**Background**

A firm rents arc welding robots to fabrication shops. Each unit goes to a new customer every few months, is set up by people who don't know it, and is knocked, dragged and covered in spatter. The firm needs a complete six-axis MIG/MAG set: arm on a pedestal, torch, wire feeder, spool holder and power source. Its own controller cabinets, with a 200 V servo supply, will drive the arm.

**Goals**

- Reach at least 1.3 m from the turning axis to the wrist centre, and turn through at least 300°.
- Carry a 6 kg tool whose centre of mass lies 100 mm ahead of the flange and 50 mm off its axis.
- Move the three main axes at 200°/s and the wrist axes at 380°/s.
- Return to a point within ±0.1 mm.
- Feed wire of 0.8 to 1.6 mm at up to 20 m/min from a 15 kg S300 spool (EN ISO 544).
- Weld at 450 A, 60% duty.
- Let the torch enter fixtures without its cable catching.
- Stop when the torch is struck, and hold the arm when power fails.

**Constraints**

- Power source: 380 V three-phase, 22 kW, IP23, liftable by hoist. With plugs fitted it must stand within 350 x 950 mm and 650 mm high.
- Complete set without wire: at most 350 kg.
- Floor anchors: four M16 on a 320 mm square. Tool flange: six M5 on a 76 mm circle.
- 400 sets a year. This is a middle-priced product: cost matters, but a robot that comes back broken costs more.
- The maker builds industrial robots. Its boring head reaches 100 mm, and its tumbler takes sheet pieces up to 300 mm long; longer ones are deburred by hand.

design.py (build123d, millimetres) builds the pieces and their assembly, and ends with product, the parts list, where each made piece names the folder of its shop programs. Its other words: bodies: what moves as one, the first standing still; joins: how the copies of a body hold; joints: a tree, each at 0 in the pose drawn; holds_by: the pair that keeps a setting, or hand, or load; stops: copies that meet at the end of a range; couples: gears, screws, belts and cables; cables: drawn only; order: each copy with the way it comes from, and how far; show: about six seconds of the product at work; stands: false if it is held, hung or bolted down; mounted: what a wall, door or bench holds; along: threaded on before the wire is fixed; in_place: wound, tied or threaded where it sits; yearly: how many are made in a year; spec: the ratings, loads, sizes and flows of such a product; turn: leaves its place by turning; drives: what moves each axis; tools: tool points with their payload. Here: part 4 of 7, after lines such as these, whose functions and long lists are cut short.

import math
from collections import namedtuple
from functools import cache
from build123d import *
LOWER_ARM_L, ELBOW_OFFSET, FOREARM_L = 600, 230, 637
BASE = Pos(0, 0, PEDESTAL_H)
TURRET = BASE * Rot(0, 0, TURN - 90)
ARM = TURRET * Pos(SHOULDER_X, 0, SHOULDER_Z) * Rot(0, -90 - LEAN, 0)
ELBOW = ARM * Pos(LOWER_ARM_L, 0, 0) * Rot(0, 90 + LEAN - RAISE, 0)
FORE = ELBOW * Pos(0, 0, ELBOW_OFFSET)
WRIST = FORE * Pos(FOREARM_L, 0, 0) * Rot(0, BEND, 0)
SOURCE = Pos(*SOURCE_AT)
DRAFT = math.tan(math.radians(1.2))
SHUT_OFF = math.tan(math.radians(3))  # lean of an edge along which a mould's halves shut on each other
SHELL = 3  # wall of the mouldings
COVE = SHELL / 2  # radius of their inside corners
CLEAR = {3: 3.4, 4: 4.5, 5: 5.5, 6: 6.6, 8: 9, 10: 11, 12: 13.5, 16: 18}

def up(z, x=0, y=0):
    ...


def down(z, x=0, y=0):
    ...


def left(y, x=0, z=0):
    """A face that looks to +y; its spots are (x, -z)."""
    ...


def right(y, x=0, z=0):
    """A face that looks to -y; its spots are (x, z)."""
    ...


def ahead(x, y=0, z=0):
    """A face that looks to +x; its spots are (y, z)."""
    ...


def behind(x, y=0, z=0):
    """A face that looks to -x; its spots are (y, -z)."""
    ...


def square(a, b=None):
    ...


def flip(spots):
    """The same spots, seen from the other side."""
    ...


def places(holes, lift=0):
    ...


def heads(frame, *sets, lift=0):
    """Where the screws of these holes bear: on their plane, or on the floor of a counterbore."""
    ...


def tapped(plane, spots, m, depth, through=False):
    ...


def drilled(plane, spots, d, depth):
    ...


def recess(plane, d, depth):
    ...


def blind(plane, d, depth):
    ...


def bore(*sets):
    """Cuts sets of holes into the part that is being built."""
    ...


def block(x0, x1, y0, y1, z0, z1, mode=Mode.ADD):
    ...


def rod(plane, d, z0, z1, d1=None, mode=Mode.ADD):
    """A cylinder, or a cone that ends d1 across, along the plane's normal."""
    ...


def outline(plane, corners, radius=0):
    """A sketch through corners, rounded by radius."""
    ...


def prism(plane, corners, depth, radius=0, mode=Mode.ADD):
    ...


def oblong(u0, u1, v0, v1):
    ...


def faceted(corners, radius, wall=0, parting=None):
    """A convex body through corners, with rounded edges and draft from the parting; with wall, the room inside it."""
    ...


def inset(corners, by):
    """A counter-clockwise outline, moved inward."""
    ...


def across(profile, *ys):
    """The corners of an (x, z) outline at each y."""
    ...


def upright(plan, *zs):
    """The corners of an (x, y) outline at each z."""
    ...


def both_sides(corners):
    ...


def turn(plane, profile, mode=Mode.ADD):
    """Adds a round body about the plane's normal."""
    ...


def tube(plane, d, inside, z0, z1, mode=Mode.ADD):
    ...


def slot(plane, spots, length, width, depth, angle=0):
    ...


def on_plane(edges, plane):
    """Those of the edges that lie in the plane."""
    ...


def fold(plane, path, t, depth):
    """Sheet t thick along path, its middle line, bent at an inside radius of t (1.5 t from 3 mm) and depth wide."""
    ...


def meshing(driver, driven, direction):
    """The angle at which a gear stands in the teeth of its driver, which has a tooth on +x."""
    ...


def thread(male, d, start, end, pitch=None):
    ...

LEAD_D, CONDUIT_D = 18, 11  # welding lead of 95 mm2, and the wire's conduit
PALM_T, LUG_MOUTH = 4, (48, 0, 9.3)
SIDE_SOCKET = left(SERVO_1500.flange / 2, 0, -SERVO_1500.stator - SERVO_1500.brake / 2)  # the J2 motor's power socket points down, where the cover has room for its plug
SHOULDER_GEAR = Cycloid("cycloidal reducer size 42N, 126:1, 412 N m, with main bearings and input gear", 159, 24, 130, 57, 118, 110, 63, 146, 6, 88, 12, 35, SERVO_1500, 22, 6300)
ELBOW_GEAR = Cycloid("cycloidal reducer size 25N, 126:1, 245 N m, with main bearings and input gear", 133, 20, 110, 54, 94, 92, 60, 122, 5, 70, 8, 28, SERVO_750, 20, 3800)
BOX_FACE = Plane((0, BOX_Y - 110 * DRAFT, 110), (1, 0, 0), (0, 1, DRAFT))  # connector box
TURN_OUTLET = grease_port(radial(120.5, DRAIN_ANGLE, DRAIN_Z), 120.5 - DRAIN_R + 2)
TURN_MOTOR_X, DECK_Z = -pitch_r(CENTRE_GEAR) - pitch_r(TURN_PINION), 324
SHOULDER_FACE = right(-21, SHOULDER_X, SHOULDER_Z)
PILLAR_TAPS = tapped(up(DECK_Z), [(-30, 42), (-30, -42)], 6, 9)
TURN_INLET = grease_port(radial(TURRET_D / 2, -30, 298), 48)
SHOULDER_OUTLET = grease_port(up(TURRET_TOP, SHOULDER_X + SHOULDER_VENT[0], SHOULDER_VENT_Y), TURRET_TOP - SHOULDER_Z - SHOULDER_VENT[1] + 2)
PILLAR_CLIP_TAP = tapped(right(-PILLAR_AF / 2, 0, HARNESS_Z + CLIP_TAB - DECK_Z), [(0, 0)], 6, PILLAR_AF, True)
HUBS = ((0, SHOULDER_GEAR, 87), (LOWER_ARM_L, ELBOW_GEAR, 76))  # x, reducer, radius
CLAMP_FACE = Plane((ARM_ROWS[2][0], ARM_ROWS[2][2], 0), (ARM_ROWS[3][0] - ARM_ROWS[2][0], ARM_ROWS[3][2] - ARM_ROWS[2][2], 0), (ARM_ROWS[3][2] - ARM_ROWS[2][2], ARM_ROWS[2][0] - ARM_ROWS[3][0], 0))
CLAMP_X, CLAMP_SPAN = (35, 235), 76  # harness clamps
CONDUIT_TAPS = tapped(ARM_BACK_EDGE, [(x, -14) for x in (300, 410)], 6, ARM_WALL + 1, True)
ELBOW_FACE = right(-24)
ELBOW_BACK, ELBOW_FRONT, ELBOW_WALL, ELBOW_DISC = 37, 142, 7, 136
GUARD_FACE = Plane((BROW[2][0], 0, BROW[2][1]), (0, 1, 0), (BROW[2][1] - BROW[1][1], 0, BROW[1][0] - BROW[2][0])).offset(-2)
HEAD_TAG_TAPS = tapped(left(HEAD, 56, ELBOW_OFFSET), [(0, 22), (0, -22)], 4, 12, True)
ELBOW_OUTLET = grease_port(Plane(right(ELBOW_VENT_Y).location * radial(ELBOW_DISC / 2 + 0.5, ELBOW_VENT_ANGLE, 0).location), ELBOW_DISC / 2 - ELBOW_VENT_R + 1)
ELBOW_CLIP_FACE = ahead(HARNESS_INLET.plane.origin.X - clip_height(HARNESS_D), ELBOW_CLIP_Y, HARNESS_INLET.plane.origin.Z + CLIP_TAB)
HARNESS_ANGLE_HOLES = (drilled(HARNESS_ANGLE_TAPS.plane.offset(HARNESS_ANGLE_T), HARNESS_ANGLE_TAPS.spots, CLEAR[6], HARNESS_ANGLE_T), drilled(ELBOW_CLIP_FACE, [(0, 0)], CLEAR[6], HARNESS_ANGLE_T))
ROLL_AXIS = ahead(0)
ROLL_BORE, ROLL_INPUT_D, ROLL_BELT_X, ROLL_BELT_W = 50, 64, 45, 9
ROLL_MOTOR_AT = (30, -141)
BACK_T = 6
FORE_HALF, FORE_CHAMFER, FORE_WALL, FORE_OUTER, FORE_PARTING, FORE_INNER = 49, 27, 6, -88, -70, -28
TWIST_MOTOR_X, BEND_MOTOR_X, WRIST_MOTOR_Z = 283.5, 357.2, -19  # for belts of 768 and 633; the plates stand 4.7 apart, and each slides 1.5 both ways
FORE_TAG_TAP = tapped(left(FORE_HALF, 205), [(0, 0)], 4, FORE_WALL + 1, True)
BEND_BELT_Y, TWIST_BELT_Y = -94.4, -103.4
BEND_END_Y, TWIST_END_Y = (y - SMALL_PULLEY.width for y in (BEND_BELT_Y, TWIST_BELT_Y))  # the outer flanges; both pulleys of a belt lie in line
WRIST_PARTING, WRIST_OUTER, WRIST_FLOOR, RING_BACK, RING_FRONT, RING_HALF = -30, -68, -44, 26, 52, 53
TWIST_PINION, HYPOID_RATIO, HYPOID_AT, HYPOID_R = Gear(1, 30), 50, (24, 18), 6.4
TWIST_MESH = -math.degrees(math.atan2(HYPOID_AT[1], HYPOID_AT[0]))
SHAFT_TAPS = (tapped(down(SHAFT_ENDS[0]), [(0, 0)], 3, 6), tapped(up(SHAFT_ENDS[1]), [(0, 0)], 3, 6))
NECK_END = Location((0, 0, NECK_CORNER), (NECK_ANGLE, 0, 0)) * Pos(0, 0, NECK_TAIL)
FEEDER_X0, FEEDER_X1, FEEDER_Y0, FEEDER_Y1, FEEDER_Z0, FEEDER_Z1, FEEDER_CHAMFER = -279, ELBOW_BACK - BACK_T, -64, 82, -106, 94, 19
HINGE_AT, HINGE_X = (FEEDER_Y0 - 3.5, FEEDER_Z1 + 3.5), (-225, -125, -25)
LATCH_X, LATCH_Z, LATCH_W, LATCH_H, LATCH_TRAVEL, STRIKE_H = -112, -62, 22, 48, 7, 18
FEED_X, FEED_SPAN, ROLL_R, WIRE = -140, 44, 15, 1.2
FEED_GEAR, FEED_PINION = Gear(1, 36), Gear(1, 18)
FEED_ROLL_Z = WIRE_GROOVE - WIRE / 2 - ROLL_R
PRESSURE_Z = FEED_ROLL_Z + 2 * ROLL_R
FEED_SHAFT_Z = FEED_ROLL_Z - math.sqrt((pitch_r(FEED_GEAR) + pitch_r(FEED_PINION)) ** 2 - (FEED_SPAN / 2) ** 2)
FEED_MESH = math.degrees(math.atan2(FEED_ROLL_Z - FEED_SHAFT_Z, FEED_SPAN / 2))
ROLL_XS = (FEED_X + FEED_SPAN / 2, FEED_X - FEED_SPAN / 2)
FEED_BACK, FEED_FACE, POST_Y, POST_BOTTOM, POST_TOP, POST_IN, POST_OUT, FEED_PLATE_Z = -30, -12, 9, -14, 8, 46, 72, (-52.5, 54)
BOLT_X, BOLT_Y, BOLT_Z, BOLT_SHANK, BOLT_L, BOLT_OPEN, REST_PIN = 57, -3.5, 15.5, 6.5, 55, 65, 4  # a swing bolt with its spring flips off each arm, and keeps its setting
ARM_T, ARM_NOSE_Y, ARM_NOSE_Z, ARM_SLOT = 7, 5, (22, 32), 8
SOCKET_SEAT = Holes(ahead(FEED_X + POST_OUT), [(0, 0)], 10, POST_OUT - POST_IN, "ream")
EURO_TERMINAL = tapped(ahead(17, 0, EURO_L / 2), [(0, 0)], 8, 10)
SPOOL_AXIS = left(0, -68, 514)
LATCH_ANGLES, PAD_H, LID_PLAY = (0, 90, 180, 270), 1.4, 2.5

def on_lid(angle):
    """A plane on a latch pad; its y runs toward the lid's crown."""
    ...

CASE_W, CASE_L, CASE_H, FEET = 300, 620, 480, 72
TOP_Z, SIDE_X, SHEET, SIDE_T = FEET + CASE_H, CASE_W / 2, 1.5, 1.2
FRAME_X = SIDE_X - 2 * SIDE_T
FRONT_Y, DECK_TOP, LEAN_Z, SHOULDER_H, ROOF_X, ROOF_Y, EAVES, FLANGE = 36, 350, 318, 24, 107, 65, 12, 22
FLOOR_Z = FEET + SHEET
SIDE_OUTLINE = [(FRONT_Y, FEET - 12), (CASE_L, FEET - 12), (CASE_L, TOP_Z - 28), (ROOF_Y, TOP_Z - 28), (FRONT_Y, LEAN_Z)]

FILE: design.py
FRONT_SCREWS, REAR_SCREWS, FLOOR_SCREWS = [(47, 85), (47, 336)], [(CASE_L - 12, 85), (CASE_L - 12, 336)], [(270, 85)]
FOOT_YS, SKIRT_Z = (72, 556), FEET - 6
SIDE_SCREWS = FRONT_SCREWS + REAR_SCREWS + FLOOR_SCREWS + [(y, SKIRT_Z) for y in FOOT_YS]
ROOF_SCREWS = [(y, TOP_Z - 35) for y in (131, 345, 590)]
LOUVRE_L, LOUVRE_W, LOUVRE_H, LOUVRES = 70, 11, 5, [(97, 104 + 17 * k) for k in range(15)]
TAPPER, SCREW_WAY = 3.2, 4.8  # pilot and clearance of the 4.2 tapping screws
FOOT_SIZE = (66, 54)
FOOT_SPOTS = [(side * (FRAME_X - FOOT_SIZE[0] / 2), y) for side in (1, -1) for y in FOOT_YS]
FOOT_TAP = tapped(up(FEET), [(0, 0)], 8, 17)
EYE_SPOTS, HANDLE, HANDLE_Y = [(-66, 100), (66, 592)], (116, 84), 212
WELD_SOCKETS, CONTROL_SOCKET = [(62, 114), (-62, 114)], [(0, 114)]
WELD_TERMINAL = tapped(down(-SHEET - 14), [(0, 0)], 8, 11)
WELD_PIN_D, WELD_PIN_END, WELD_SOCKET_H, WELD_PLUG_END = 13, 4, 28, 118  # the lengths are from the wall
SOCKET_KEY = (36, 5)  # a key under each welding socket's flange lies in two notches of the wall
# What the case hides
SINK_X, SINK_Y0, SINK_L, SINK_H, SINK_BASE, FIN_L, FIN_T, FINS = 64, 275, 290, 212, 14, 48, 2.5, 22  # fin to fin, the sinks make a tunnel that starts at the fan
SINK_SPOTS = [(side * (SINK_X - SINK_BASE / 2), SINK_Y0 + y) for side in (1, -1) for y in (25, SINK_L - 25)]
MODULE_SIZE, MODULE_FIXING, MODULE_YS = (62, 108, 30), (48, 93), (-80, 0, 80)  # the standard 62 mm package, held by four M6
TRANSFORMER_AT, CHOKE_AT, SHUNT_AT, PRIMARY_AT, MAGNET_FOOT = (0, 212), (62, 122), (-62, 122), (104, 288), 64
MAGNET_SPOTS = [(x + side * MAGNET_FOOT / 2, y) for x, y in (TRANSFORMER_AT, CHOKE_AT, SHUNT_AT, PRIMARY_AT) for side in (1, -1)]
FAN_Z, FAN_D, FAN_T, FAN_PITCH, FAN_WAY, COVER_FLANGE = 190, 172, 51, 162, 146, 2
BAR_W, BAR_T, BAR_Y, BAR_Z = 25, 4, FRONT_Y + SHEET + 14, 190
CAPACITOR_SPOTS = [(x, y) for x in (-80, -20) for y in (440, 510)]
SUPPLY_AT, BOARD_AT, CONTROL_BOARD, BOARD_LIFT = (70, 470), (0, 230), (160, 100), 10
CONTROL_SPOTS = square(CONTROL_BOARD[0] - 10, CONTROL_BOARD[1] - 10)
CONTROL_PLUGS = {"supply": (58, 40), "fan": (36.5, 40), "feeder": (4, 40), "stop": (-29, 40), "robot": (-55, 43), "gates": (72, 0), "sensor": (-70, 0), "display": (0, -42), "drive": (-46.25, -42), "contactor": (40, -42)}
DeckUnit = namedtuple("DeckUnit", "at size")
CONTACTOR, FEED_DRIVE, TRANSDUCER, BLEEDER = DeckUnit((112, 165), (55, 90, 110)), DeckUnit((-15, 122), (110, 76, 30)), DeckUnit((-108, 122), (36, 64, 28)), DeckUnit((-126, 475), (28, 50, 15))
LEG_CHOKES, LEG_CAPACITORS = ([DeckUnit((x, y), size) for y in (375, 445)] for x, size in ((122, (38, 60, 40)), (89, (22, 60, 30))))  # on the floor, under the bridge
DECK_WAYS, CONTROL_TRANSFORMER_AT, EARTH_AT, FUSES_AT = [(110, 350), (-110, 350)], (0, 335), (-115, 575), (-30, 585)
SIDE_TAB_AT, ROOF_TAB_AT = (545, 455), (-90, 545)  # earth tabs
BREAKER_AT, MAINS_AT, REAR_SOCKETS = (60, 440), (-70, 440), [(-112, 130), (112, 130)]
CONTROL_FLANGE, CONTROL_FLANGE_T, CONTROL_M, CONTROL_H, CONTROL_GRIP, CONTROL_PLUG_END = 46, 3, 33, 26, 10, 52
CONTROL_FLANGE_SPOTS = [(u, v) for u in (-18, 18) for v in (-18, 18)]
FRONT_CONTROL_SCREWS, REAR_CONTROL_SCREWS = ([(x + u, z + v) for u, v in CONTROL_FLANGE_SPOTS] for x, z in (*CONTROL_SOCKET, REAR_SOCKETS[1]))


def flange_holes(spots, d=TAPPER):
    return [drilled(Plane((side * FRAME_X, 0, 0), (0, 1, 0), (side, 0, 0)), [(y, side * z) for y, z in spots], d, SHEET) for side in (1, -1)]


def pan(z, rise):
    """A sheet with its middle at z and a flange on each side; the end flanges are spot welded to the walls."""
    x, y0, y1 = FRAME_X - SHEET / 2, FRONT_Y + 1.5 * SHEET, CASE_L - 1.5 * SHEET
    fold(right(CASE_L - FLANGE - 2), [(-x, z + rise), (-x, z), (x, z), (x, z + rise)], SHEET, CASE_L - FRONT_Y - 2 * FLANGE - 4)
    fold(ahead(5 - FRAME_X), [(y0, z + rise * 0.7), (y0, z), (y1, z), (y1, z + rise * 0.7)], SHEET, 2 * FRAME_X - 10)


CORNER_SCREWS, POCKET_T = [(side * 132, 82) for side in (1, -1)], 2.5  # in a pocket at each lower corner of the bezel
FLOOR_HOLES = (drilled(up(FLOOR_Z), FOOT_SPOTS, CLEAR[8], SHEET), drilled(down(FEET), flip(SINK_SPOTS + MAGNET_SPOTS), CLEAR[5], SHEET))
DECK_HOLES = (drilled(down(DECK_TOP - SHEET), flip(CAPACITOR_SPOTS), CLEAR[8], SHEET), drilled(down(DECK_TOP - SHEET, *SUPPLY_AT), square(60, 100), CLEAR[4], SHEET), drilled(down(DECK_TOP - SHEET, *BOARD_AT), CONTROL_SPOTS, 4.2, SHEET), drilled(up(DECK_TOP), DECK_WAYS, 40, SHEET),
              drilled(down(DECK_TOP - SHEET, *CONTROL_TRANSFORMER_AT), [(MAGNET_FOOT / 2, 0), (-MAGNET_FOOT / 2, 0)], CLEAR[5], SHEET), drilled(down(DECK_TOP - SHEET, *EARTH_AT), [(0, 0)], CLEAR[8], SHEET),
              drilled(down(DECK_TOP - SHEET, *FUSES_AT), [(18, 0), (-18, 0)], CLEAR[4], SHEET))


def unit_spots(unit):
    return [(0, side * (unit.size[1] / 2 - 7)) for side in (1, -1)]


UNIT_HOLES = [drilled(down(DECK_TOP - SHEET, *unit.at), unit_spots(unit), CLEAR[4], SHEET) for unit in (CONTACTOR, FEED_DRIVE, TRANSDUCER, BLEEDER)]
LEG_HOLES = [drilled(down(FEET, *unit.at), unit_spots(unit), CLEAR[4], SHEET) for unit in LEG_CHOKES + LEG_CAPACITORS]


def make_source_floor():
    with BuildPart() as part:
        pan(FEET + SHEET / 2, 24)
        bore(*FLOOR_HOLES, *LEG_HOLES, *flange_holes(FLOOR_SCREWS), drilled(right(FRONT_Y + SHEET), CORNER_SCREWS, SCREW_WAY + 1, SHEET))
    return part.part


def make_source_deck():
    with BuildPart() as part:
        pan(DECK_TOP - SHEET / 2, -20)
        bore(*DECK_HOLES, *UNIT_HOLES)
    return part.part


# Each lifting eye pulls on a square tube, welded between two stays that rise from the end wall's flanges. Ten times the weight gives 130 MPa in the tube
# and 80 in a stay. The front stays also lap the seams between bezel and side panels
LIFT_TUBE, LIFT_WALL, LIFT_R, EYE_NUT_L = 30, 2, 4, 24
LIFT_L, LIFT_Z, STAY_TOP, STAY_LAP = 2 * (FRAME_X - SHEET), TOP_Z - SIDE_T - EYE_NUT_L - LIFT_TUBE / 2, SIDE_OUTLINE[2][1], 4
FRONT_STAY = [(40.5, DECK_TOP - 5), (FRONT_Y + FLANGE, DECK_TOP - 5), (FRONT_Y + FLANGE, DECK_TOP + 2), (140, 500), (140, STAY_TOP), (ROOF_Y - STAY_LAP, STAY_TOP), (40.5, 378)]
REAR_STAY = [(CASE_L - FLANGE, 460), (CASE_L - 3 * SHEET, 460), (CASE_L - 3 * SHEET, STAY_TOP), (574, STAY_TOP), (574, 494)]
LIFT_HOLES = (drilled(up(LIFT_TUBE / 2), [(EYE_SPOTS[0][0], 0)], CLEAR[8], LIFT_WALL), drilled(down(-LIFT_TUBE / 2), [(EYE_SPOTS[0][0], 0)], 14, LIFT_WALL))
BROW_SPOTS = [(side * 130, 0) for side in (1, -1)]  # two screws draw the top of the bezel to the front tube
BROW_HOLES = (drilled(right(-LIFT_TUBE / 2), BROW_SPOTS, CLEAR[5], LIFT_WALL), drilled(left(LIFT_TUBE / 2), BROW_SPOTS, 10, LIFT_WALL))


def end_wall(y, way, top, stay, sockets):
    x = FRAME_X - SHEET / 2
    fold(up(FEET), [(-x, y + way * FLANGE), (-x, y + way * SHEET / 2), (x, y + way * SHEET / 2), (x, y + way * FLANGE)], SHEET, top - FEET)
    for side in (1, -1):
        prism(ahead(side * x - SHEET / 2), stay, SHEET)
    for at in sockets:
        prism(right(y + SHEET, *at), inset(square(*SOCKET_KEY), -0.15), 2 * SHEET, mode=Mode.SUBTRACT)


FRONT = right(FRONT_Y)
BEZEL_BOSSES, GRILLE_BOSSES, HOOD_BOSSES = [(side * 104, z) for side in (1, -1) for z in (100, 300)], [(side * 60, z) for side in (1, -1) for z in (156, 281)], [(side * 60, 322) for side in (1, -1)]
FRONT_HOLES = drilled(left(FRONT_Y + SHEET), flip(BEZEL_BOSSES + GRILLE_BOSSES + HOOD_BOSSES), CLEAR[4], SHEET)
REAR = left(CASE_L)

BREAKER_HOLES = drilled(left(CASE_L, *BREAKER_AT), [(0, 34), (0, -34)], CLEAR[4], SHEET)
FAN_HOLES = drilled(left(CASE_L, 0, FAN_Z), [(FAN_PITCH / 2, 0), (-FAN_PITCH / 2, 0)], CLEAR[5], SHEET)


def make_front_wall():
    with BuildPart() as part:
        end_wall(FRONT_Y, 1, DECK_TOP, FRONT_STAY, WELD_SOCKETS)
        slot(FRONT, [(x, 172 + 13 * k) for x in (-48, 48) for k in range(8)], 86, 8, SHEET)
        bore(FRONT_HOLES, drilled(FRONT, CORNER_SCREWS + FRONT_CONTROL_SCREWS, TAPPER, SHEET), drilled(FRONT, WELD_SOCKETS + CONTROL_SOCKET, 25.4, SHEET), *flange_holes(FRONT_SCREWS + ROOF_SCREWS[:1]))
    return part.part


def make_rear_wall():
    with BuildPart() as part:
        end_wall(CASE_L, -1, TOP_Z - 46, REAR_STAY, REAR_SOCKETS[:1])
        prism(right(CASE_L), [(4 - FRAME_X, 400), (FRAME_X - 4, 400), (FRAME_X - 4, TOP_Z - SHOULDER_H), (ROOF_X - 1, TOP_Z - 2.5), (1 - ROOF_X, TOP_Z - 2.5), (4 - FRAME_X, TOP_Z - SHOULDER_H)], SHEET)
        prism(right(CASE_L, *BREAKER_AT), square(54, 46), SHEET, mode=Mode.SUBTRACT)
        bore(recess(FAN_HOLES.plane, FAN_WAY, SHEET), FAN_HOLES, drilled(REAR, flip([MAINS_AT, *REAR_SOCKETS]), 25.4, SHEET), BREAKER_HOLES, *flange_holes(REAR_SCREWS + ROOF_SCREWS[-1:]))
        bore(drilled(REAR, flip(REAR_CONTROL_SCREWS), TAPPER, SHEET))
    return part.part


def louvre(lift):
    with BuildPart() as body:
        ConvexPolyhedron([*((x, y, lift) for x, y in square(LOUVRE_L, LOUVRE_W)), *((side * (LOUVRE_L / 2 - LOUVRE_H), -LOUVRE_W / 2, lift + LOUVRE_H) for side in (1, -1))])
    return body.part


def side_panel(hand):
    """In the flat: x along the case (hand -1: against it), y up, the louvres standing out to +z."""
    def handed(spots):
        return [(hand * u, v) for u, v in spots]

    with BuildPart() as part:
        prism(up(0), handed(SIDE_OUTLINE), SIDE_T)
        with Locations(*handed(LOUVRES)):
            add(louvre(SIDE_T))
            add(louvre(0), mode=Mode.SUBTRACT)
        bore(drilled(up(SIDE_T), handed(SIDE_SCREWS), SCREW_WAY, SIDE_T), drilled(up(SIDE_T), handed(ROOF_SCREWS), TAPPER, SIDE_T))
    return part.part


def make_right_panel():
    return side_panel(1)


def make_left_panel():
    return side_panel(-1)


def make_source_roof():
    x, z = SIDE_X - SIDE_T / 2, TOP_Z - SIDE_T / 2
    half = [(x, TOP_Z - 43), (x, z - SHOULDER_H), (ROOF_X, z)]
    with BuildPart() as part:
        fold(right(CASE_L + EAVES), half + [(-u, v) for u, v in half[::-1]], SIDE_T, CASE_L + EAVES - ROOF_Y)
        prism(down(TOP_Z, 0, HANDLE_Y), square(*HANDLE), SIDE_T, 4, Mode.SUBTRACT)
        bore(drilled(up(TOP_Z), EYE_SPOTS, CLEAR[8], SIDE_T), *[drilled(h.plane.offset(2 * SIDE_T), h.spots, SCREW_WAY, SIDE_T) for h in flange_holes(ROOF_SCREWS)])
    return part.part


@cache
def make_lifting_beam():
    with BuildPart() as part:
        with BuildSketch(ahead(-LIFT_L / 2)):
            RectangleRounded(LIFT_TUBE, LIFT_TUBE, LIFT_R)
            RectangleRounded(LIFT_TUBE - 2 * LIFT_WALL, LIFT_TUBE - 2 * LIFT_WALL, LIFT_R - LIFT_WALL, mode=Mode.SUBTRACT)
        extrude(amount=LIFT_L)
        bore(*LIFT_HOLES, *BROW_HOLES)
    return part.part


@cache
def earth_tab():
    """Blade 6.3 x 0.8, DIN 46244, on a foot that is spot welded."""
    with BuildPart() as part:
        block(-4, 4, -10, 0.4, 0, 0.8)
        block(-3.15, 3.15, -0.4, 0.4, 0, 10)
    return part.part


def recessed_handle():
    """It shifts the case on the floor; the case is lifted by its eyes."""
    with BuildPart() as part:
        prism(up(0), square(HANDLE[0] + 8, HANDLE[1] + 8), 1.5, 6)
        prism(up(-24), square(*HANDLE), 24, 4)
        prism(up(-SIDE_T - 2), square(HANDLE[0] + 1, 30), 2)
        prism(up(-22), square(HANDLE[0] - 6, HANDLE[1] - 6), 24, 3, Mode.SUBTRACT)
    return part.part


@cache
def case_foot():
    with BuildPart() as part:
        prism(up(0), square(*FOOT_SIZE), FEET, 4)
        bore(FOOT_TAP, *[blind(face(x, 0, SKIRT_Z), TAPPER, 11) for face, x in ((ahead, FOOT_SIZE[0] / 2), (behind, -FOOT_SIZE[0] / 2))])
    return part.part


# Front mouldings. The bezel's face in the middle, as (y, z), and its sides
BEZEL_FACE = [(3, FEET), (3, LEAN_Z), (31, TOP_Z - SHOULDER_H), (53, TOP_Z)]
BEZEL_HALF, BEZEL_CHEEK = SIDE_X - 0.3, [(29, FEET + 0.6), (29, LEAN_Z), (57, TOP_Z - SHOULDER_H)]
BEZEL_CORNERS = both_sides([(ROOF_X, y, z + 0.6 * (z == FEET)) for y, z in BEZEL_FACE] + [(BEZEL_HALF, y, z) for y, z in BEZEL_CHEEK]
                           + [(SIDE_X + 0.9, 100, FEET - 1), (SIDE_X + 0.9, 100, TOP_Z - SHOULDER_H + 0.8), (ROOF_X, 100, TOP_Z + 0.8)])
BEZEL_PARTING = [(FRONT_Y, 0), (FRONT_Y, LEAN_Z), (ROOF_Y, TOP_Z - 28), (ROOF_Y, 600), (200, 600), (200, 0)]
GRILLE_Z, SLATS, SLAT_PITCH, SLAT_HALF = (146, 306), 6, 25, 97
HOOD_HALF, WELL_HALF, WELL_Z = 103, 93, (356, 516)
HOOD_TAB = [(-48, 302.6), (48, 302.6), (56, 307), (-56, 307)]
GATE_RELIEF = (16, 0.8)  # in the grille, under the gate on the hood's tab
FRONT_ROOM = 0.5  # grille and hood seat on the front wall by their bosses, and stand so far off the bezel
BACK_Y = BEZEL_FACE[0][0] - FRONT_ROOM
PANEL = Plane((0, 36, 436), (1, 0, 0), (0, -1, 0.24))
PANEL_SIZE, PANEL_T, PANEL_GAP = (178, 154), 1.5, 8
DISPLAYS, DISPLAY_SIZE, KNOB_SPOT = [(-41, 50), (26, 50)], (40, 19), (70, 46)
KEYS = [(-13, 26), (37, 26), (-76, 5), *[(-56 + 26 * k, 5) for k in range(6)], (-76, -22), *[(x, -50) for x in (-76, -56, -4, 48, 68)]]
DISPLAY_BOARD, DISPLAY_SPOTS, DISPLAY_PLUG = (164, 136), [*square(154, 126), (0, -12)], (22, -58)


def behind_profile(corners):
    with BuildPart() as body:
        prism(ahead(-200), corners, 400)
    return body.part


def bezel_body(wall=0):
    """The front of the case as a solid; a negative wall gives what lies on it."""
    return faceted(BEZEL_CORNERS, 4, wall)


def corner_pocket(x, z, wall=0):
    """Open below; with wall, its outside."""
    mouth = oblong(x - 7 - wall, x + 7 + wall, z - 30, z + 7 + wall)
    return faceted(across(mouth, 0) + across(inset(mouth, FRONT_Y * DRAFT), FRONT_Y - POCKET_T + wall), 0)


def bezel_skin():
    with BuildPart() as body:
        add(bezel_body())
        add([corner_pocket(*at) for at in CORNER_SCREWS], mode=Mode.SUBTRACT)
        add(behind_profile(BEZEL_PARTING), mode=Mode.SUBTRACT)
    return body.part


def bosses(spots, root, end=FRONT_Y):
    """Screw bosses from y = root back to the front wall, or to end."""
    for x, z in spots:
        rod(left(0, x, z), 9.4, root, end, 8.2)
        rod(left(0, x, z), TAPPER + 0.25 - max(0.75, 0.02 * (end - root)), root + 1, end, TAPPER + 0.25, Mode.SUBTRACT)


# A lip of the bezel reaches under the roof. Foam strips seal it, and the hood on the bezel
LAP_L, LAP_T, LAP_HALF, BROW_ROOT, FOAM_T, FOAM_GAP = 14, 2, 143, 36, 2, 1.3
ROOF_SLOPE = math.atan2(SHOULDER_H, SIDE_X - SIDE_T / 2 - ROOF_X)


def under_roof(y, top, bottom):
    """A band that follows the roof, from top to bottom under its outside."""
    def line(depth):
        x, z = ROOF_X - (depth - SIDE_T / 2) * math.tan(ROOF_SLOPE / 2), TOP_Z - depth
        half = [(LAP_HALF, z - (LAP_HALF - x) * math.tan(ROOF_SLOPE)), (x, z)]
        return half + [(-u, v) for u, v in half[::-1]]

    return outline(right(y), line(top) + line(bottom)[::-1])


def lap_section(y):
    return under_roof(y, SIDE_T + FOAM_GAP + (y - ROOF_Y) * DRAFT / 2, 2 * SHELL)


def bezel_lip():
    """With the band that roots it in the wall; the bezel's room takes off its underside."""
    with BuildPart() as body:
        loft([lap_section(ROOF_Y - SHELL), lap_section(ROOF_Y + LAP_L)], ruled=True)
        extrude(under_roof(ROOF_Y - SHELL, SIDE_T, SHELL), SHELL, dir=(0, 1, 0))
        tops = body.faces().filter_by(lambda face: face.center().Y > ROOF_Y and face.normal_at().Z > 0.5)
        fillet([face.edges().sort_by(Axis.Y)[0] for face in tops], LAP_T / 2)
    return body.part


def bezel_room():
    """Its ceiling runs on as the underside of the lip; all its corners are rounded by half the lip's thickness."""
    radius, depth = LAP_T / 2, SIDE_T / 2 + FOAM_GAP + LAP_T
    with BuildPart() as body:
        add(faceted(BEZEL_CORNERS, 0, SHELL + radius))
        for side in (-1, 0, 1):
            roof = Plane((side * ROOF_X, ROOF_Y, TOP_Z - SIDE_T / 2), z_dir=(math.sin(side * ROOF_SLOPE), -DRAFT / 2, math.cos(side * ROOF_SLOPE)))
            split(bisect_by=roof.offset(-depth - radius), keep=Keep.BOTTOM)
        offset(amount=radius)
    return body.part


def roof_seal():
    """Drawn free; the roof squeezes it by a third."""
    floor = SIDE_T + FOAM_GAP + 0.1
    with BuildPart() as part:
        extrude(under_roof(ROOF_Y + 1, floor - FOAM_T, floor), LAP_L - 2, dir=(0, 1, 0))
    return part.part


def hood_seal():
    """Drawn free; the hood squeezes it by a third."""
    with BuildPart() as part:
        block(1 - HOOD_HALF, HOOD_HALF - 1, ROOF_Y - 9, ROOF_Y, TOP_Z + 0.1, TOP_Z + 0.1 + FOAM_T)
    return part.part


def window(x0, x1, z0, z1, y0=-5, y1=70):
    """An opening that widens toward the core."""
    add(faceted(across(oblong(x0, x1, z0, z1), y0) + across(inset(oblong(x0, x1, z0, z1), (y0 - y1) * DRAFT), y1), 0), mode=Mode.SUBTRACT)


def make_bezel():
    with BuildPart() as part:
        add([bezel_skin(), bezel_lip()])
        with BuildPart(mode=Mode.SUBTRACT):
            add(bezel_room())
            add([corner_pocket(*at, POCKET_T) for at in CORNER_SCREWS], mode=Mode.SUBTRACT)
        for x, z in CORNER_SCREWS:
            rod(left(0, x, z), SCREW_WAY, FRONT_Y - POCKET_T, FRONT_Y, SCREW_WAY + 0.2, Mode.SUBTRACT)
        window(-97, 97, 84, 290)
        window(-70, 70, 280, 330)
        window(-WELL_HALF - 3.5, WELL_HALF + 3.5, WELL_Z[0] - 4, WELL_Z[1] + 4)
        window(-FRAME_X - 0.2, FRAME_X + 0.2, LEAN_Z - 10, DECK_TOP + 0.5, FRONT_Y)
        bosses(BEZEL_BOSSES, 5)
        with BuildPart(mode=Mode.SUBTRACT) as stay_room:
            prism(ahead(-FRAME_X - 0.2), inset(FRONT_STAY, -1), 2 * FRAME_X + 0.4)
            fillet(stay_room.faces().filter_by(Axis.X).edges(), 0.8)
        with BuildPart():
            bosses([(x, LIFT_Z) for x, _ in BROW_SPOTS], BROW_ROOT, EYE_SPOTS[0][1] - LIFT_TUBE / 2)
            add(bezel_body(1), mode=Mode.INTERSECT)
    return part.part


GRILLE_PLAN = [(-SIDE_X - 0.2, FRONT_Y), (-SIDE_X - 0.1, 28.8), (-ROOF_X, 2.9), (ROOF_X, 2.9), (SIDE_X + 0.1, 28.8), (SIDE_X + 0.2, FRONT_Y)]


def slat(z, back=0):
    foot = z - SLAT_PITCH + 8
    return faceted(both_sides([(SLAT_HALF, 1 + back, z), (SLAT_HALF, 1 + back, foot - 10 * SHUT_OFF), (SLAT_HALF - 14, back - 9, foot)]), 0)


def cheek_step(z, side):
    """The slat's line runs on round the corner."""
    (x0, y0), (x1, y1) = GRILLE_PLAN[3:5]
    corners = [(x + end * lift, y0 + (x + end * lift - x0) * (y1 - y0) / (x1 - x0) - SHELL - 1.8 * lift, z - drop) for x, end in ((x0 + 3, 1), (x1, -1)) for lift, drop in ((0, -2), (1, 20), (0, 21))]
    return faceted([(side * x, y, z) for x, y, z in corners], 0)


def grille_behind():
    x, y, end = BEZEL_HALF + FRONT_ROOM, BEZEL_CHEEK[0][0] - FRONT_ROOM / 2, FRONT_Y - 1
    half = [(ROOF_X + FRONT_ROOM / 2, BACK_Y), (x, y), (x + (end - y) * SHUT_OFF, end), (200, end), (200, 200)]
    with BuildPart() as body:
        prism(up(0), half + [(-x, y) for x, y in half[::-1]], 600)
        fillet(body.edges().filter_by(Axis.Z).filter_by_position(Axis.Y, 0, end - 1), SHELL)
    return body.part


def grille_skin():
    outer = inset(GRILLE_PLAN[:-1] + [(SIDE_X + 0.2, 45), (-SIDE_X - 0.2, 45)], -SHELL)
    with BuildPart() as body:
        add(faceted(upright(outer[1:], *GRILLE_Z), 0, parting=left(FRONT_Y + 12)))
        split(bisect_by=left(FRONT_Y - 1), keep=Keep.BOTTOM)
        for k in range(SLATS):
            z = GRILLE_Z[1] - 4 - SLAT_PITCH * k
            add([slat(z), cheek_step(z, 1), cheek_step(z, -1)])
    return body.part


def make_grille():
    with BuildPart() as part:
        add(grille_skin())
        add(grille_behind(), mode=Mode.SUBTRACT)
        for k in range(SLATS):
            z = GRILLE_Z[1] - 4 - SLAT_PITCH * k
            add(faceted(both_sides([(SLAT_HALF - 3, 3.5, z - 1), (SLAT_HALF - 3, 3.5, z - 14.4), (SLAT_HALF - 14, -4, z - 14.1)]), 0), mode=Mode.SUBTRACT)
            for x0, x1 in ((-SLAT_HALF + 16, -66), (-54, 54), (66, SLAT_HALF - 16)):
                add(faceted([(x, y, z + dz) for x, dx in ((x0, 1), (x1, -1)) for x, y, dz in ((x, 3.5, -1), (x, 3.5, -SLAT_PITCH + 3.5), (x + 0.2 * dx, -5.6, -SLAT_PITCH + 8.2), (x + 0.2 * dx, -5.6, -SLAT_PITCH + 3.8))], 0), mode=Mode.SUBTRACT)
        prism(right(3.5), inset(HOOD_TAB, -0.3), 6, mode=Mode.SUBTRACT)
        prism(right(3.5, 0, HOOD_TAB[0][1] - 0.3), square(GATE_RELIEF[0], 2 * GATE_RELIEF[1]), 6, mode=Mode.SUBTRACT)
        bosses(GRILLE_BOSSES, 2)
    return part.part


def hood_well(wall=0):
    """The recess that the panel lies in; with wall, its outside."""
    front, floor = oblong(-WELL_HALF - wall, WELL_HALF + wall, WELL_Z[0] - wall, WELL_Z[1] + wall), PANEL.offset(-wall)
    with BuildPart() as body:
        add(faceted(across(front, -12) + across(inset(front, 85 * DRAFT), 73), 0))
        split(bisect_by=floor, keep=Keep.TOP)
        fillet(body.edges(), COVE + wall)
    return body.part


HOOD_BACK = [(y - FRONT_ROOM, z + FRONT_ROOM / 2) for y, z in BEZEL_FACE[1:3]]


def hood_behind():
    y, z = BEZEL_FACE[3][0] + 0.3, TOP_Z + FOAM_GAP - 0.15
    with BuildPart() as body:
        add(behind_profile([(BACK_Y, 0), *HOOD_BACK, (y, z), (ROOF_Y, z + (ROOF_Y - y) * SHUT_OFF), (ROOF_Y, 600), (200, 600), (200, 0)]))
        fillet(body.edges().filter_by(Axis.X).filter_by_position(Axis.Y, HOOD_BACK[1][0] - 1, y + 1), SHELL)
        add(hood_well(), mode=Mode.SUBTRACT)
    return body.part


def panel_hood_skin():
    with BuildPart() as body:
        prism(ahead(-HOOD_HALF), [(-0.5, 306.5), (-1.2, LEAN_Z), (26.8, TOP_Z - SHOULDER_H + 1.5), (51.2, TOP_Z + 3.6), (ROOF_Y, TOP_Z + 4), (ROOF_Y, 306.3)], 2 * HOOD_HALF)
        for side in (1, -1):
            split(bisect_by=Plane((side * HOOD_HALF, ROOF_Y, 0), z_dir=(side, -DRAFT / 2, 0)), keep=Keep.BOTTOM)
        prism(right(BACK_Y), HOOD_TAB, SHELL)
        add(hood_well(), mode=Mode.SUBTRACT)
    return body.part


def make_panel_hood():
    (y0, z0), (y1, z1) = HOOD_BACK
    with BuildPart() as part:
        add(panel_hood_skin())
        with BuildPart(mode=Mode.SUBTRACT):
            add(hood_behind())
            add(hood_well(SHELL), mode=Mode.SUBTRACT)
        back = on_plane(part.edges(), Plane((0, y0, z0), z_dir=(0, z1 - z0, y0 - y1)))
        fillet(back.filter_by_position(Axis.X, 1 - HOOD_HALF, HOOD_HALF - 1).filter_by_position(Axis.Z, WELL_Z[0] - 2 * SHELL, WELL_Z[1] + 2 * SHELL), COVE)
        window(-DISPLAY_BOARD[0] / 2 - 1.5, DISPLAY_BOARD[0] / 2 + 1.5, WELL_Z[0] + 10.5, WELL_Z[1] - 14, 10)
        bosses(HOOD_BOSSES, 2)
    return part.part


PANEL_HOLES = (drilled(up(PANEL_T), KEYS, 13, PANEL_T), drilled(up(PANEL_T), [KNOB_SPOT], 7, PANEL_T), drilled(up(PANEL_T), DISPLAY_SPOTS, 4.2, PANEL_T))


def make_front_panel():
    with BuildPart() as part:
        prism(up(0), square(*PANEL_SIZE), PANEL_T, 3)
        for x, y in DISPLAYS:
            prism(up(0, x, y), square(DISPLAY_SIZE[0] + 1, DISPLAY_SIZE[1] + 1), PANEL_T, mode=Mode.SUBTRACT)
        bore(*PANEL_HOLES)
    return part.part


FILM_T = 0.25


def make_panel_film():
    """A self-adhesive film over keys and displays; an O-ring under the knob closes its one hole."""
    with BuildPart() as part:
        prism(up(0), square(*PANEL_SIZE), FILM_T, 3)
        bore(drilled(up(FILM_T), [KNOB_SPOT], 6.5, FILM_T))
    return part.part


BOARD_T = 1.6


def bare_board(size, spots):
    with BuildPart() as part:
        prism(up(0), square(*size), BOARD_T)
        bore(drilled(up(BOARD_T), spots, 3.2, BOARD_T))
    return part.part


def make_display_board():
    return bare_board(DISPLAY_BOARD, DISPLAY_SPOTS)


def make_control_board():
    return bare_board(CONTROL_BOARD, CONTROL_SPOTS)


@cache
def led_display():
    with BuildPart() as part:
        prism(up(0), square(*DISPLAY_SIZE), PANEL_GAP)
    return part.part


@cache
def panel_key():
    with BuildPart() as part:
        prism(up(0), square(6), 4)
        turn(up(0), [(0, 4), (6, 4), (6, PANEL_GAP, 0.4), (0, PANEL_GAP)])
    return part.part


def panel_encoder():
    with BuildPart() as part:
        prism(up(0), square(12), 6)
        rod(up(0), 6, 6, 22)
    return part.part


def panel_knob():
    with BuildPart() as part:
        turn(up(0), [(2.99, 10), (14, 10), (14, 13), (12, 13), (11, 28, 1.5), (0, 28), (0, 22), (2.99, 22)])
    return part.part


@cache
def control_socket():
    """A round socket on a square flange; its barrel is threaded for the plug's ring or the dust cap."""
    with BuildPart() as part:
        prism(up(0), square(CONTROL_FLANGE, CONTROL_FLANGE), CONTROL_FLANGE_T, 4)
        turn(up(0), [(0, -10), (12.5, -10, 0.5), (12.5, 0), (CONTROL_M / 2, 0), (CONTROL_M / 2, CONTROL_H, 1), (13, CONTROL_H), (13, 14), (0, 14)])
        bore(drilled(up(CONTROL_FLANGE_T), CONTROL_FLANGE_SPOTS, SCREW_WAY, CONTROL_FLANGE_T))
    return part.part


def dust_cap():
    rim, top, r = CONTROL_H - CONTROL_GRIP, CONTROL_H + 2, CONTROL_M / 2
    with BuildPart() as part:
        turn(up(0), [(0, CONTROL_H), (r, CONTROL_H), (r, rim), (r + 2, rim, 0.5), (r + 2, top, 1), (3, top), (3, top + 2, 0.5), (0, top + 2)])
    return part.part


def control_plug():
    """The feeder cable's plug, with its threaded ring"""
    rim, top, r = CONTROL_H - CONTROL_GRIP, CONTROL_H + 4, CONTROL_M / 2
    with BuildPart() as part:
        turn(up(0), [(0, 15), (12.8, 15), (12.8, CONTROL_H), (r, CONTROL_H), (r, rim), (r + 3, rim, 0.5), (r + 3, top, 1), (13, top), (9, CONTROL_PLUG_END, 1), (0, CONTROL_PLUG_END)])
    return part.part


def weld_socket():
    """Bayonet socket for 70 to 95 mm2 plugs, 13 mm pin."""
    with BuildPart() as part:
        turn(up(0), [(0, -SHEET - 14), (12.5, -SHEET - 14), (12.5, 0), (22, 0), (22, 6, 1), (18, 6), (17, WELD_SOCKET_H, 1.5), (WELD_PIN_D / 2, WELD_SOCKET_H), (WELD_PIN_D / 2, 2), (0, 2)])
        prism(down(0), square(*SOCKET_KEY), SHEET - 0.2)
        bore(WELD_TERMINAL)
    return part.part


def weld_plug():
    """The welding lead's bayonet plug"""
    r = WELD_PIN_D / 2
    with BuildPart() as part:
        turn(up(0), [(0, WELD_PIN_END), (r, WELD_PIN_END, 1), (r, WELD_SOCKET_H), (19, WELD_SOCKET_H, 2), (19, 80), (LEAD_D / 2 + 3, WELD_PLUG_END, 1), (0, WELD_PLUG_END)])
    return part.part


def weld_ramp(male):
    return thread(male, WELD_PIN_D, (0, 0, WELD_SOCKET_H), (0, 0, WELD_PIN_END), 2)


SINK_SECTION = [(0, 0), (0, SINK_H)] + [point for k in range(FINS) for z in [SINK_H - k * (SINK_H - FIN_T) / (FINS - 1)] for point in ([(-SINK_BASE, z)] if k else []) + [(-SINK_BASE - FIN_L, z), (-SINK_BASE - FIN_L, z - FIN_T)] + ([(-SINK_BASE, z - FIN_T)] if k < FINS - 1 else [])]
SINK_TAPS = (tapped(down(0, -SINK_BASE / 2), [(0, side * (SINK_L / 2 - 25)) for side in (1, -1)], 5, 12), tapped(ahead(0, 0, SINK_H / 2), [(y + u, v) for y in MODULE_YS for u, v in square(*MODULE_FIXING)], 6, 9.5))
MODULE_HOLES = drilled(up(6), square(*MODULE_FIXING), CLEAR[6], 6)
CUT_OUT_TAP = tapped(ahead(0, 0, SINK_H - 36), [(0, 0)], 4, 8)
MODULE_TERMINALS = tapped(up(MODULE_SIZE[2]), [(0, y) for y in (-28, 0, 28)], 6, 10)
# Three bars join like terminals of all three diode modules: two take the transformer's ends, the top one is the cathode
DIODE_BAR_W, DIODE_BAR_T, DIODE_BAR_ENDS = 20, 5, (-92, 150)
DIODE_BAR_HOLES = (drilled(up(DIODE_BAR_T), [(x, 0) for x in MODULE_YS], CLEAR[6], DIODE_BAR_T), drilled(up(DIODE_BAR_T), [(DIODE_BAR_ENDS[1] - 14, 0)], CLEAR[8], DIODE_BAR_T))


@cache
def make_heat_sink():
    with BuildPart() as part:
        prism(right(SINK_L / 2), SINK_SECTION, SINK_L)
        bore(*SINK_TAPS, CUT_OUT_TAP)
    return part.part


@cache
def power_module(screwed=False):
    with BuildPart() as part:
        prism(up(0), square(*MODULE_SIZE[:2]), 6, 3)
        prism(up(6), square(MODULE_SIZE[0] - 4, MODULE_FIXING[1] - 13), MODULE_SIZE[2] - 10, 2)
        for at in MODULE_TERMINALS.spots:
            rod(up(0, *at), 14, 6, MODULE_SIZE[2])
        bore(MODULE_HOLES)
        if screwed:
            bore(MODULE_TERMINALS)
    return part.part


@cache
def make_diode_bar():
    with BuildPart() as part:
        block(*DIODE_BAR_ENDS, -DIODE_BAR_W / 2, DIODE_BAR_W / 2, 0, DIODE_BAR_T)
        bore(*DIODE_BAR_HOLES)
    return part.part


@cache
def thermal_cut_out():
    with BuildPart() as part:
        turn(up(0), [(0, -6), (2, -6, 0.5), (2, 0), (8, 0), (8, 11, 1), (0, 11)])
    return part.part


@cache
def gate_driver():
    """It sits on the gate pins of a module, beside the terminals."""
    with BuildPart() as part:
        block(10, 29, -20, 20, MODULE_SIZE[2] - 4, MODULE_SIZE[2] + 4)
    return part.part


MAGNET_TAPS = tapped(down(0), [(MAGNET_FOOT / 2, 0), (-MAGNET_FOOT / 2, 0)], 5, 10)
TERMINAL_TAP = tapped(up(BAR_Z - FLOOR_Z), [(0, 0)], 8, 18)


TAIL_X, TAIL_Y = -SINK_X - MODULE_SIZE[2] - DIODE_BAR_T, SINK_Y0 + SINK_L / 2 - DIODE_BAR_HOLES[1].spots[0][0] - TRANSFORMER_AT[1]
TAIL_ZS = [SINK_H / 2 + z for _, z in MODULE_TERMINALS.spots[:2]]
CENTRE_TAP = tapped(ahead(13.5, 0, 38), [(0, 0)], 8, 17)


def transformer():
    """Its secondary ends in flat copper tails: two to the diode bars, and the centre tap to the current sensor."""
    half, (x, y, z) = DIODE_BAR_W / 2, CENTRE_TAP.plane.origin + Vector(SHUNT_AT) - Vector(TRANSFORMER_AT)
    with BuildPart() as part:
        prism(up(0), square(130, 44), 130, 3)
        prism(up(25), square(92, 84), 80, 20)
        for height in TAIL_ZS:
            fold(up(height - half), [(-20, 38), (-20, 50), (TAIL_X - PALM_T / 2, 50), (TAIL_X - PALM_T / 2, TAIL_Y + 12)], PALM_T, DIODE_BAR_W)
            bore(drilled(ahead(TAIL_X, TAIL_Y, height), [(0, 0)], CLEAR[8], PALM_T))
        fold(up(z - half), [(-24, -36), (x + DIODE_BAR_T / 2, -36), (x + DIODE_BAR_T / 2, y - 12)], DIODE_BAR_T, DIODE_BAR_W)
        bore(drilled(behind(x, y, z), [(0, 0)], CLEAR[8], DIODE_BAR_T), MAGNET_TAPS)
    return part.part


def control_transformer():
    with BuildPart() as part:
        prism(up(0), square(132, 56), 110, 2)
        prism(up(22), square(88, 98), 66, 14)
        bore(MAGNET_TAPS)
    return part.part


def choke():
    with BuildPart() as part:
        prism(up(0), square(84, 36), 104, 3)
        prism(up(20), square(60, 70), 66, 16)
        rod(up(0), 26, 104, TERMINAL_TAP.plane.origin.Z)
        bore(MAGNET_TAPS, TERMINAL_TAP)
    return part.part


def current_transformer():
    with BuildPart() as part:
        prism(up(0), square(76, 20), 14, 3)
        prism(up(0), square(40, 20), 48, 3)
        bore(MAGNET_TAPS, drilled(left(10, 0, 28), [(0, 0)], 16, 20))
    return part.part


def current_sensor():
    with BuildPart() as part:
        prism(up(0), square(84, 36), 16, 3)
        rod(up(0), 26, 16, TERMINAL_TAP.plane.origin.Z)
        prism(up(16), square(2 * CENTRE_TAP.plane.origin.X), 36)
        prism(up(60), square(60, 56), 26, 8)
        bore(MAGNET_TAPS, TERMINAL_TAP, CENTRE_TAP)
    return part.part


BAR_HOLES = (drilled(left(BAR_Y + BAR_T, 0, WELD_SOCKETS[0][1]), [(0, 0)], CLEAR[8], BAR_T), drilled(up(BAR_Z + BAR_T, 0, CHOKE_AT[1]), [(0, 0)], CLEAR[8], BAR_T))


@cache
def make_busbar():
    with BuildPart() as part:
        fold(ahead(-BAR_W / 2), [(BAR_Y + BAR_T / 2, WELD_SOCKETS[0][1] - 14), (BAR_Y + BAR_T / 2, BAR_Z + BAR_T / 2), (CHOKE_AT[1] + 14, BAR_Z + BAR_T / 2)], BAR_T, BAR_W)
        bore(*BAR_HOLES)
    return part.part


FAN_TAPS = tapped(up(0), FAN_HOLES.spots, 5, 10)


def fan():
    with BuildPart() as part:
        tube(up(0), FAN_D, 150, -FAN_T, 0)
        rod(up(0), 64, -FAN_T, -2)
        with PolarLocations(53, 5):
            with Locations(Location((0, 0, -FAN_T / 2), (35, 0, 0))):
                Box(48, 36, 2)
        bore(FAN_TAPS)
    return part.part


@cache
def capacitor():
    with BuildPart() as part:
        turn(up(0), [(0, -12), (4, -12), (4, 0), (25, 0, 1), (25, 105, 1), (0, 105)])
        for x in (-11, 11):
            rod(up(105, x), 10, 0, 6)
    return part.part


SUPPLY_TAPS = tapped(down(0), DECK_HOLES[1].spots, 4, 8)
FUSE_TAPS = tapped(down(0), DECK_HOLES[6].spots, 4, 8)
BREAKER_TAPS = tapped(up(0), BREAKER_HOLES.spots, 4, 8)


def auxiliary_supply():
    with BuildPart() as part:
        prism(up(0), square(97, 160), 38, 2)
        bore(SUPPLY_TAPS)
    return part.part


def unit_taps(unit):
    return tapped(down(0), unit_spots(unit), 4, 8)


def deck_unit(unit):
    with BuildPart() as part:
        prism(up(0), square(*unit.size[:2]), unit.size[2], 2)
        bore(unit_taps(unit))
    return part.part


def contactor():
    """The block on top holds the leading contacts and their resistors."""
    with BuildPart() as part:
        add(deck_unit(CONTACTOR))
        prism(up(CONTACTOR.size[2]), square(45, 50), 35, 2)
    return part.part


def fuse_block():
    with BuildPart() as part:
        prism(up(0), square(54, 30), 14, 2)
        for y in (-7, 7):
            prism(up(14, 0, y), square(42, 11), 10, 2)
        bore(FUSE_TAPS)
    return part.part


def breaker():
    with BuildPart() as part:
        prism(up(-60), square(54, 82), 60)
        prism(up(0), square(53, 45), 6)
        block(-22, 22, -10, -2, 6, 16)
        bore(BREAKER_TAPS)
    return part.part


def breaker_boot():
    """The lever is worked through it"""
    with BuildPart() as part:
        prism(up(0), square(70, 84), COVER_FLANGE, 4)
        prism(up(0), square(60, 52), 20, 5)
        prism(up(0), square(56, 48), 18, 3, Mode.SUBTRACT)
        bore(drilled(up(COVER_FLANGE), BREAKER_HOLES.spots, CLEAR[4], COVER_FLANGE))
    return part.part


def weather_louvre():
    """Its blades overlap, and fall outward toward +y"""
    way, depth, pitch = FAN_WAY + 1, 20, 14
    with BuildPart() as part:
        prism(up(0), square(FAN_PITCH + 12), COVER_FLANGE, 4)
        prism(up(0), square(way + 4), depth)
        prism(up(0), square(way), depth, mode=Mode.SUBTRACT)
        for k in range(10):
            y = pitch * k - way / 2 + 2
            prism(ahead(-way / 2), [(y, 0), (y + 2, 0), (y + 18, depth), (y + 16, depth)], way)
        bore(drilled(up(COVER_FLANGE), FAN_HOLES.spots, CLEAR[5], COVER_FLANGE))
    return part.part


# ---------------------------------------------------------------- where drives and fittings stand; z runs along their axes
CONNECTORS = BASE * BOX_FACE.location
TURN_MOTOR = TURRET * down(DECK_Z, TURN_MOTOR_X).location
SHOULDER_CASE = TURRET * SHOULDER_FACE.location * Rot(0, 0, 180)
SHOULDER_MOTOR = SHOULDER_CASE * Pos(0, 0, -SHOULDER_GEAR.wall)
SHOULDER_PLUG = SHOULDER_MOTOR * SIDE_SOCKET.location
PILLARS = [at * Rot(0, 0, 90) for at in heads(TURRET, PILLAR_TAPS)]
CLIP = PILLARS[1] * PILLAR_CLIP_TAP.plane.location
ELBOW_CLIP, (LEAD_CLIP, ANGLE_SCREW) = ELBOW * ELBOW_CLIP_FACE.location, heads(ELBOW, HARNESS_ANGLE_HOLES[0])
CONDUIT_CLIPS = [at * Rot(0, 0, 180) for at in heads(ARM, CONDUIT_TAPS)]
ELBOW_CASE = ELBOW * ELBOW_FACE.location * Rot(0, 0, -90)
ELBOW_MOTOR = ELBOW_CASE * Pos(0, 0, -ELBOW_GEAR.wall)
OUTPUTS = [ARM * right(face.origin.Y, x).location for face, (x, _, _) in zip((SHOULDER_FACE, ELBOW_FACE), HUBS)]
PORTS = [frame * port[1].plane.location for frame, port in ((BASE, TURN_OUTLET), (TURRET, TURN_INLET), (TURRET, SHOULDER_OUTLET), (ELBOW, ELBOW_OUTLET))]

ROLL = FORE * ROLL_AXIS.location
BACK_PLATE = ROLL * Pos(0, 0, ELBOW_BACK - BACK_T)
ROLL_MOTOR = BACK_PLATE * Pos(*ROLL_MOTOR_AT) * Rot(0, 0, 180)
ROLL_PULLEY_AT, RING_PULLEY_AT = (ROLL * Pos(*at, ROLL_BELT_X - 2) for at in (ROLL_MOTOR_AT, (0, 0)))
MOTOR_PLATES = [FORE * right(FORE_OUTER, x, WRIST_MOTOR_Z).location for x in (BEND_MOTOR_X, TWIST_MOTOR_X)]
BEND_MOTOR, TWIST_MOTOR = (plate * Rot(0, 0, -90) for plate in MOTOR_PLATES)
BEND_PULLEYS, TWIST_PULLEYS = ([FORE * right(y, x, z).location for x, z in ((motor_x, WRIST_MOTOR_Z), (FOREARM_L, 0))] for y, motor_x in ((BEND_BELT_Y, BEND_MOTOR_X), (TWIST_BELT_Y, TWIST_MOTOR_X)))
BEND_CASE, BEND_AXIS = FORE * left(0, FOREARM_L).location, WRIST * left(0).location
BEND_DRIVEN, TWIST_DRIVEN = BEND_CASE * Pos(0, 0, BEND_END_Y), BEND_AXIS * Pos(0, 0, TWIST_END_Y)
TORCH, CARTRIDGE = WRIST * ahead(0).location, WRIST * Pos(HYPOID_AT[0], 0, HYPOID_AT[1])
PINION_AXIS = CARTRIDGE * left(0).location * Rot(0, 0, meshing(TWIST_PINION, TWIST_PINION, TWIST_MESH))
SHAFT_END_FACES = [BEND_AXIS * end.plane.location * Pos(0, 0, 0.2) for end in SHAFT_TAPS]
TIP = TORCH * NECK_END
HATCH, WRIST_LID = FORE * left(FORE_INNER).location, WRIST * left(WRIST_PARTING).location
GUARD, ZERO_PLATE, ROLL_MARK = ELBOW * GUARD_FACE.location, ELBOW * HEAD_TAG_TAPS.plane.location, FORE * FORE_TAG_TAP.plane.location
CLAMPS = [ARM * CLAMP_FACE.location * Pos(x, 0) for x in CLAMP_X]
FEED_AXIS = FORE * left(0, FEED_X, FEED_SHAFT_Z).location
FEED_ROLLS, PRESSURE_ROLLS = ([FORE * left(0, x, z).location for x in ROLL_XS] for z in (FEED_ROLL_Z, PRESSURE_Z))
FEED_GEARS = [at * Rot(0, 0, meshing(FEED_PINION, FEED_GEAR, angle)) for at, angle in zip(FEED_ROLLS, (-FEED_MESH, FEED_MESH - 180))]
PRESSURE_Y = FEED_FACE + ARM_T + 1
SWING_BOLTS = [FORE * Pos(FEED_X + side * BOLT_X, BOLT_Y, BOLT_Z) for side in (1, -1)]
EURO = FORE * SOCKET_SEAT.plane.location
EURO_LUG = EURO * EURO_TERMINAL.plane.location * Rot(0, 0, -135)
DOOR_LATCH, DOOR_AXIS = FORE * left(FEEDER_Y1, LATCH_X, LATCH_Z).location, FORE * ahead(0, *HINGE_AT).location
SPOOL = TURRET * SPOOL_AXIS.location
LID_LATCHES = [SPOOL * on_lid(angle).location for angle in LATCH_ANGLES]
SINKS = [SOURCE * Pos(side * SINK_X, SINK_Y0 + SINK_L / 2, FLOOR_Z) * Rot(0, 0, 90 - 90 * side) for side in (1, -1)]
MODULES = [sink * ahead(0, y, SINK_H / 2).location for sink in SINKS for y in MODULE_YS]
RIGHT_SIDE, LEFT_SIDE = (SOURCE * Plane((side * FRAME_X, 0, 0), (0, side, 0), (side, 0, 0)).location for side in (1, -1))
EARTH_TABS = [SOURCE * ahead(-FRAME_X, *SIDE_TAB_AT).location, SOURCE * behind(FRAME_X, *SIDE_TAB_AT).location, SOURCE * down(TOP_Z - SIDE_T, *ROOF_TAB_AT).location]
FRONT_SOCKETS = [SOURCE * right(FRONT_Y, *at).location for at in WELD_SOCKETS + CONTROL_SOCKET]
REAR_FITTINGS = [SOURCE * left(CASE_L, *at).location for at in (*REAR_SOCKETS, MAINS_AT)]
CONTROL_SOCKETS = FRONT_SOCKETS[2], REAR_FITTINGS[1]
DIODE_BARS = [MODULES[4] * at for at in places(MODULE_TERMINALS)]
BAR_ENDS = [heads(at, DIODE_BAR_HOLES[1])[0] for at in DIODE_BARS]
POSTS = [heads(SOURCE * Pos(x, 0), BAR_HOLES[1])[0] for x, _ in WELD_SOCKETS]
REAR_LUG, CHOKE_LUG, CATHODE_LUG = heads(REAR_FITTINGS[0], WELD_TERMINAL)[0] * Rot(0, 0, 90), POSTS[0] * Rot(0, 0, 160), BAR_ENDS[2]
CUT_OUTS = [heads(sink, CUT_OUT_TAP)[0] for sink in SINKS]
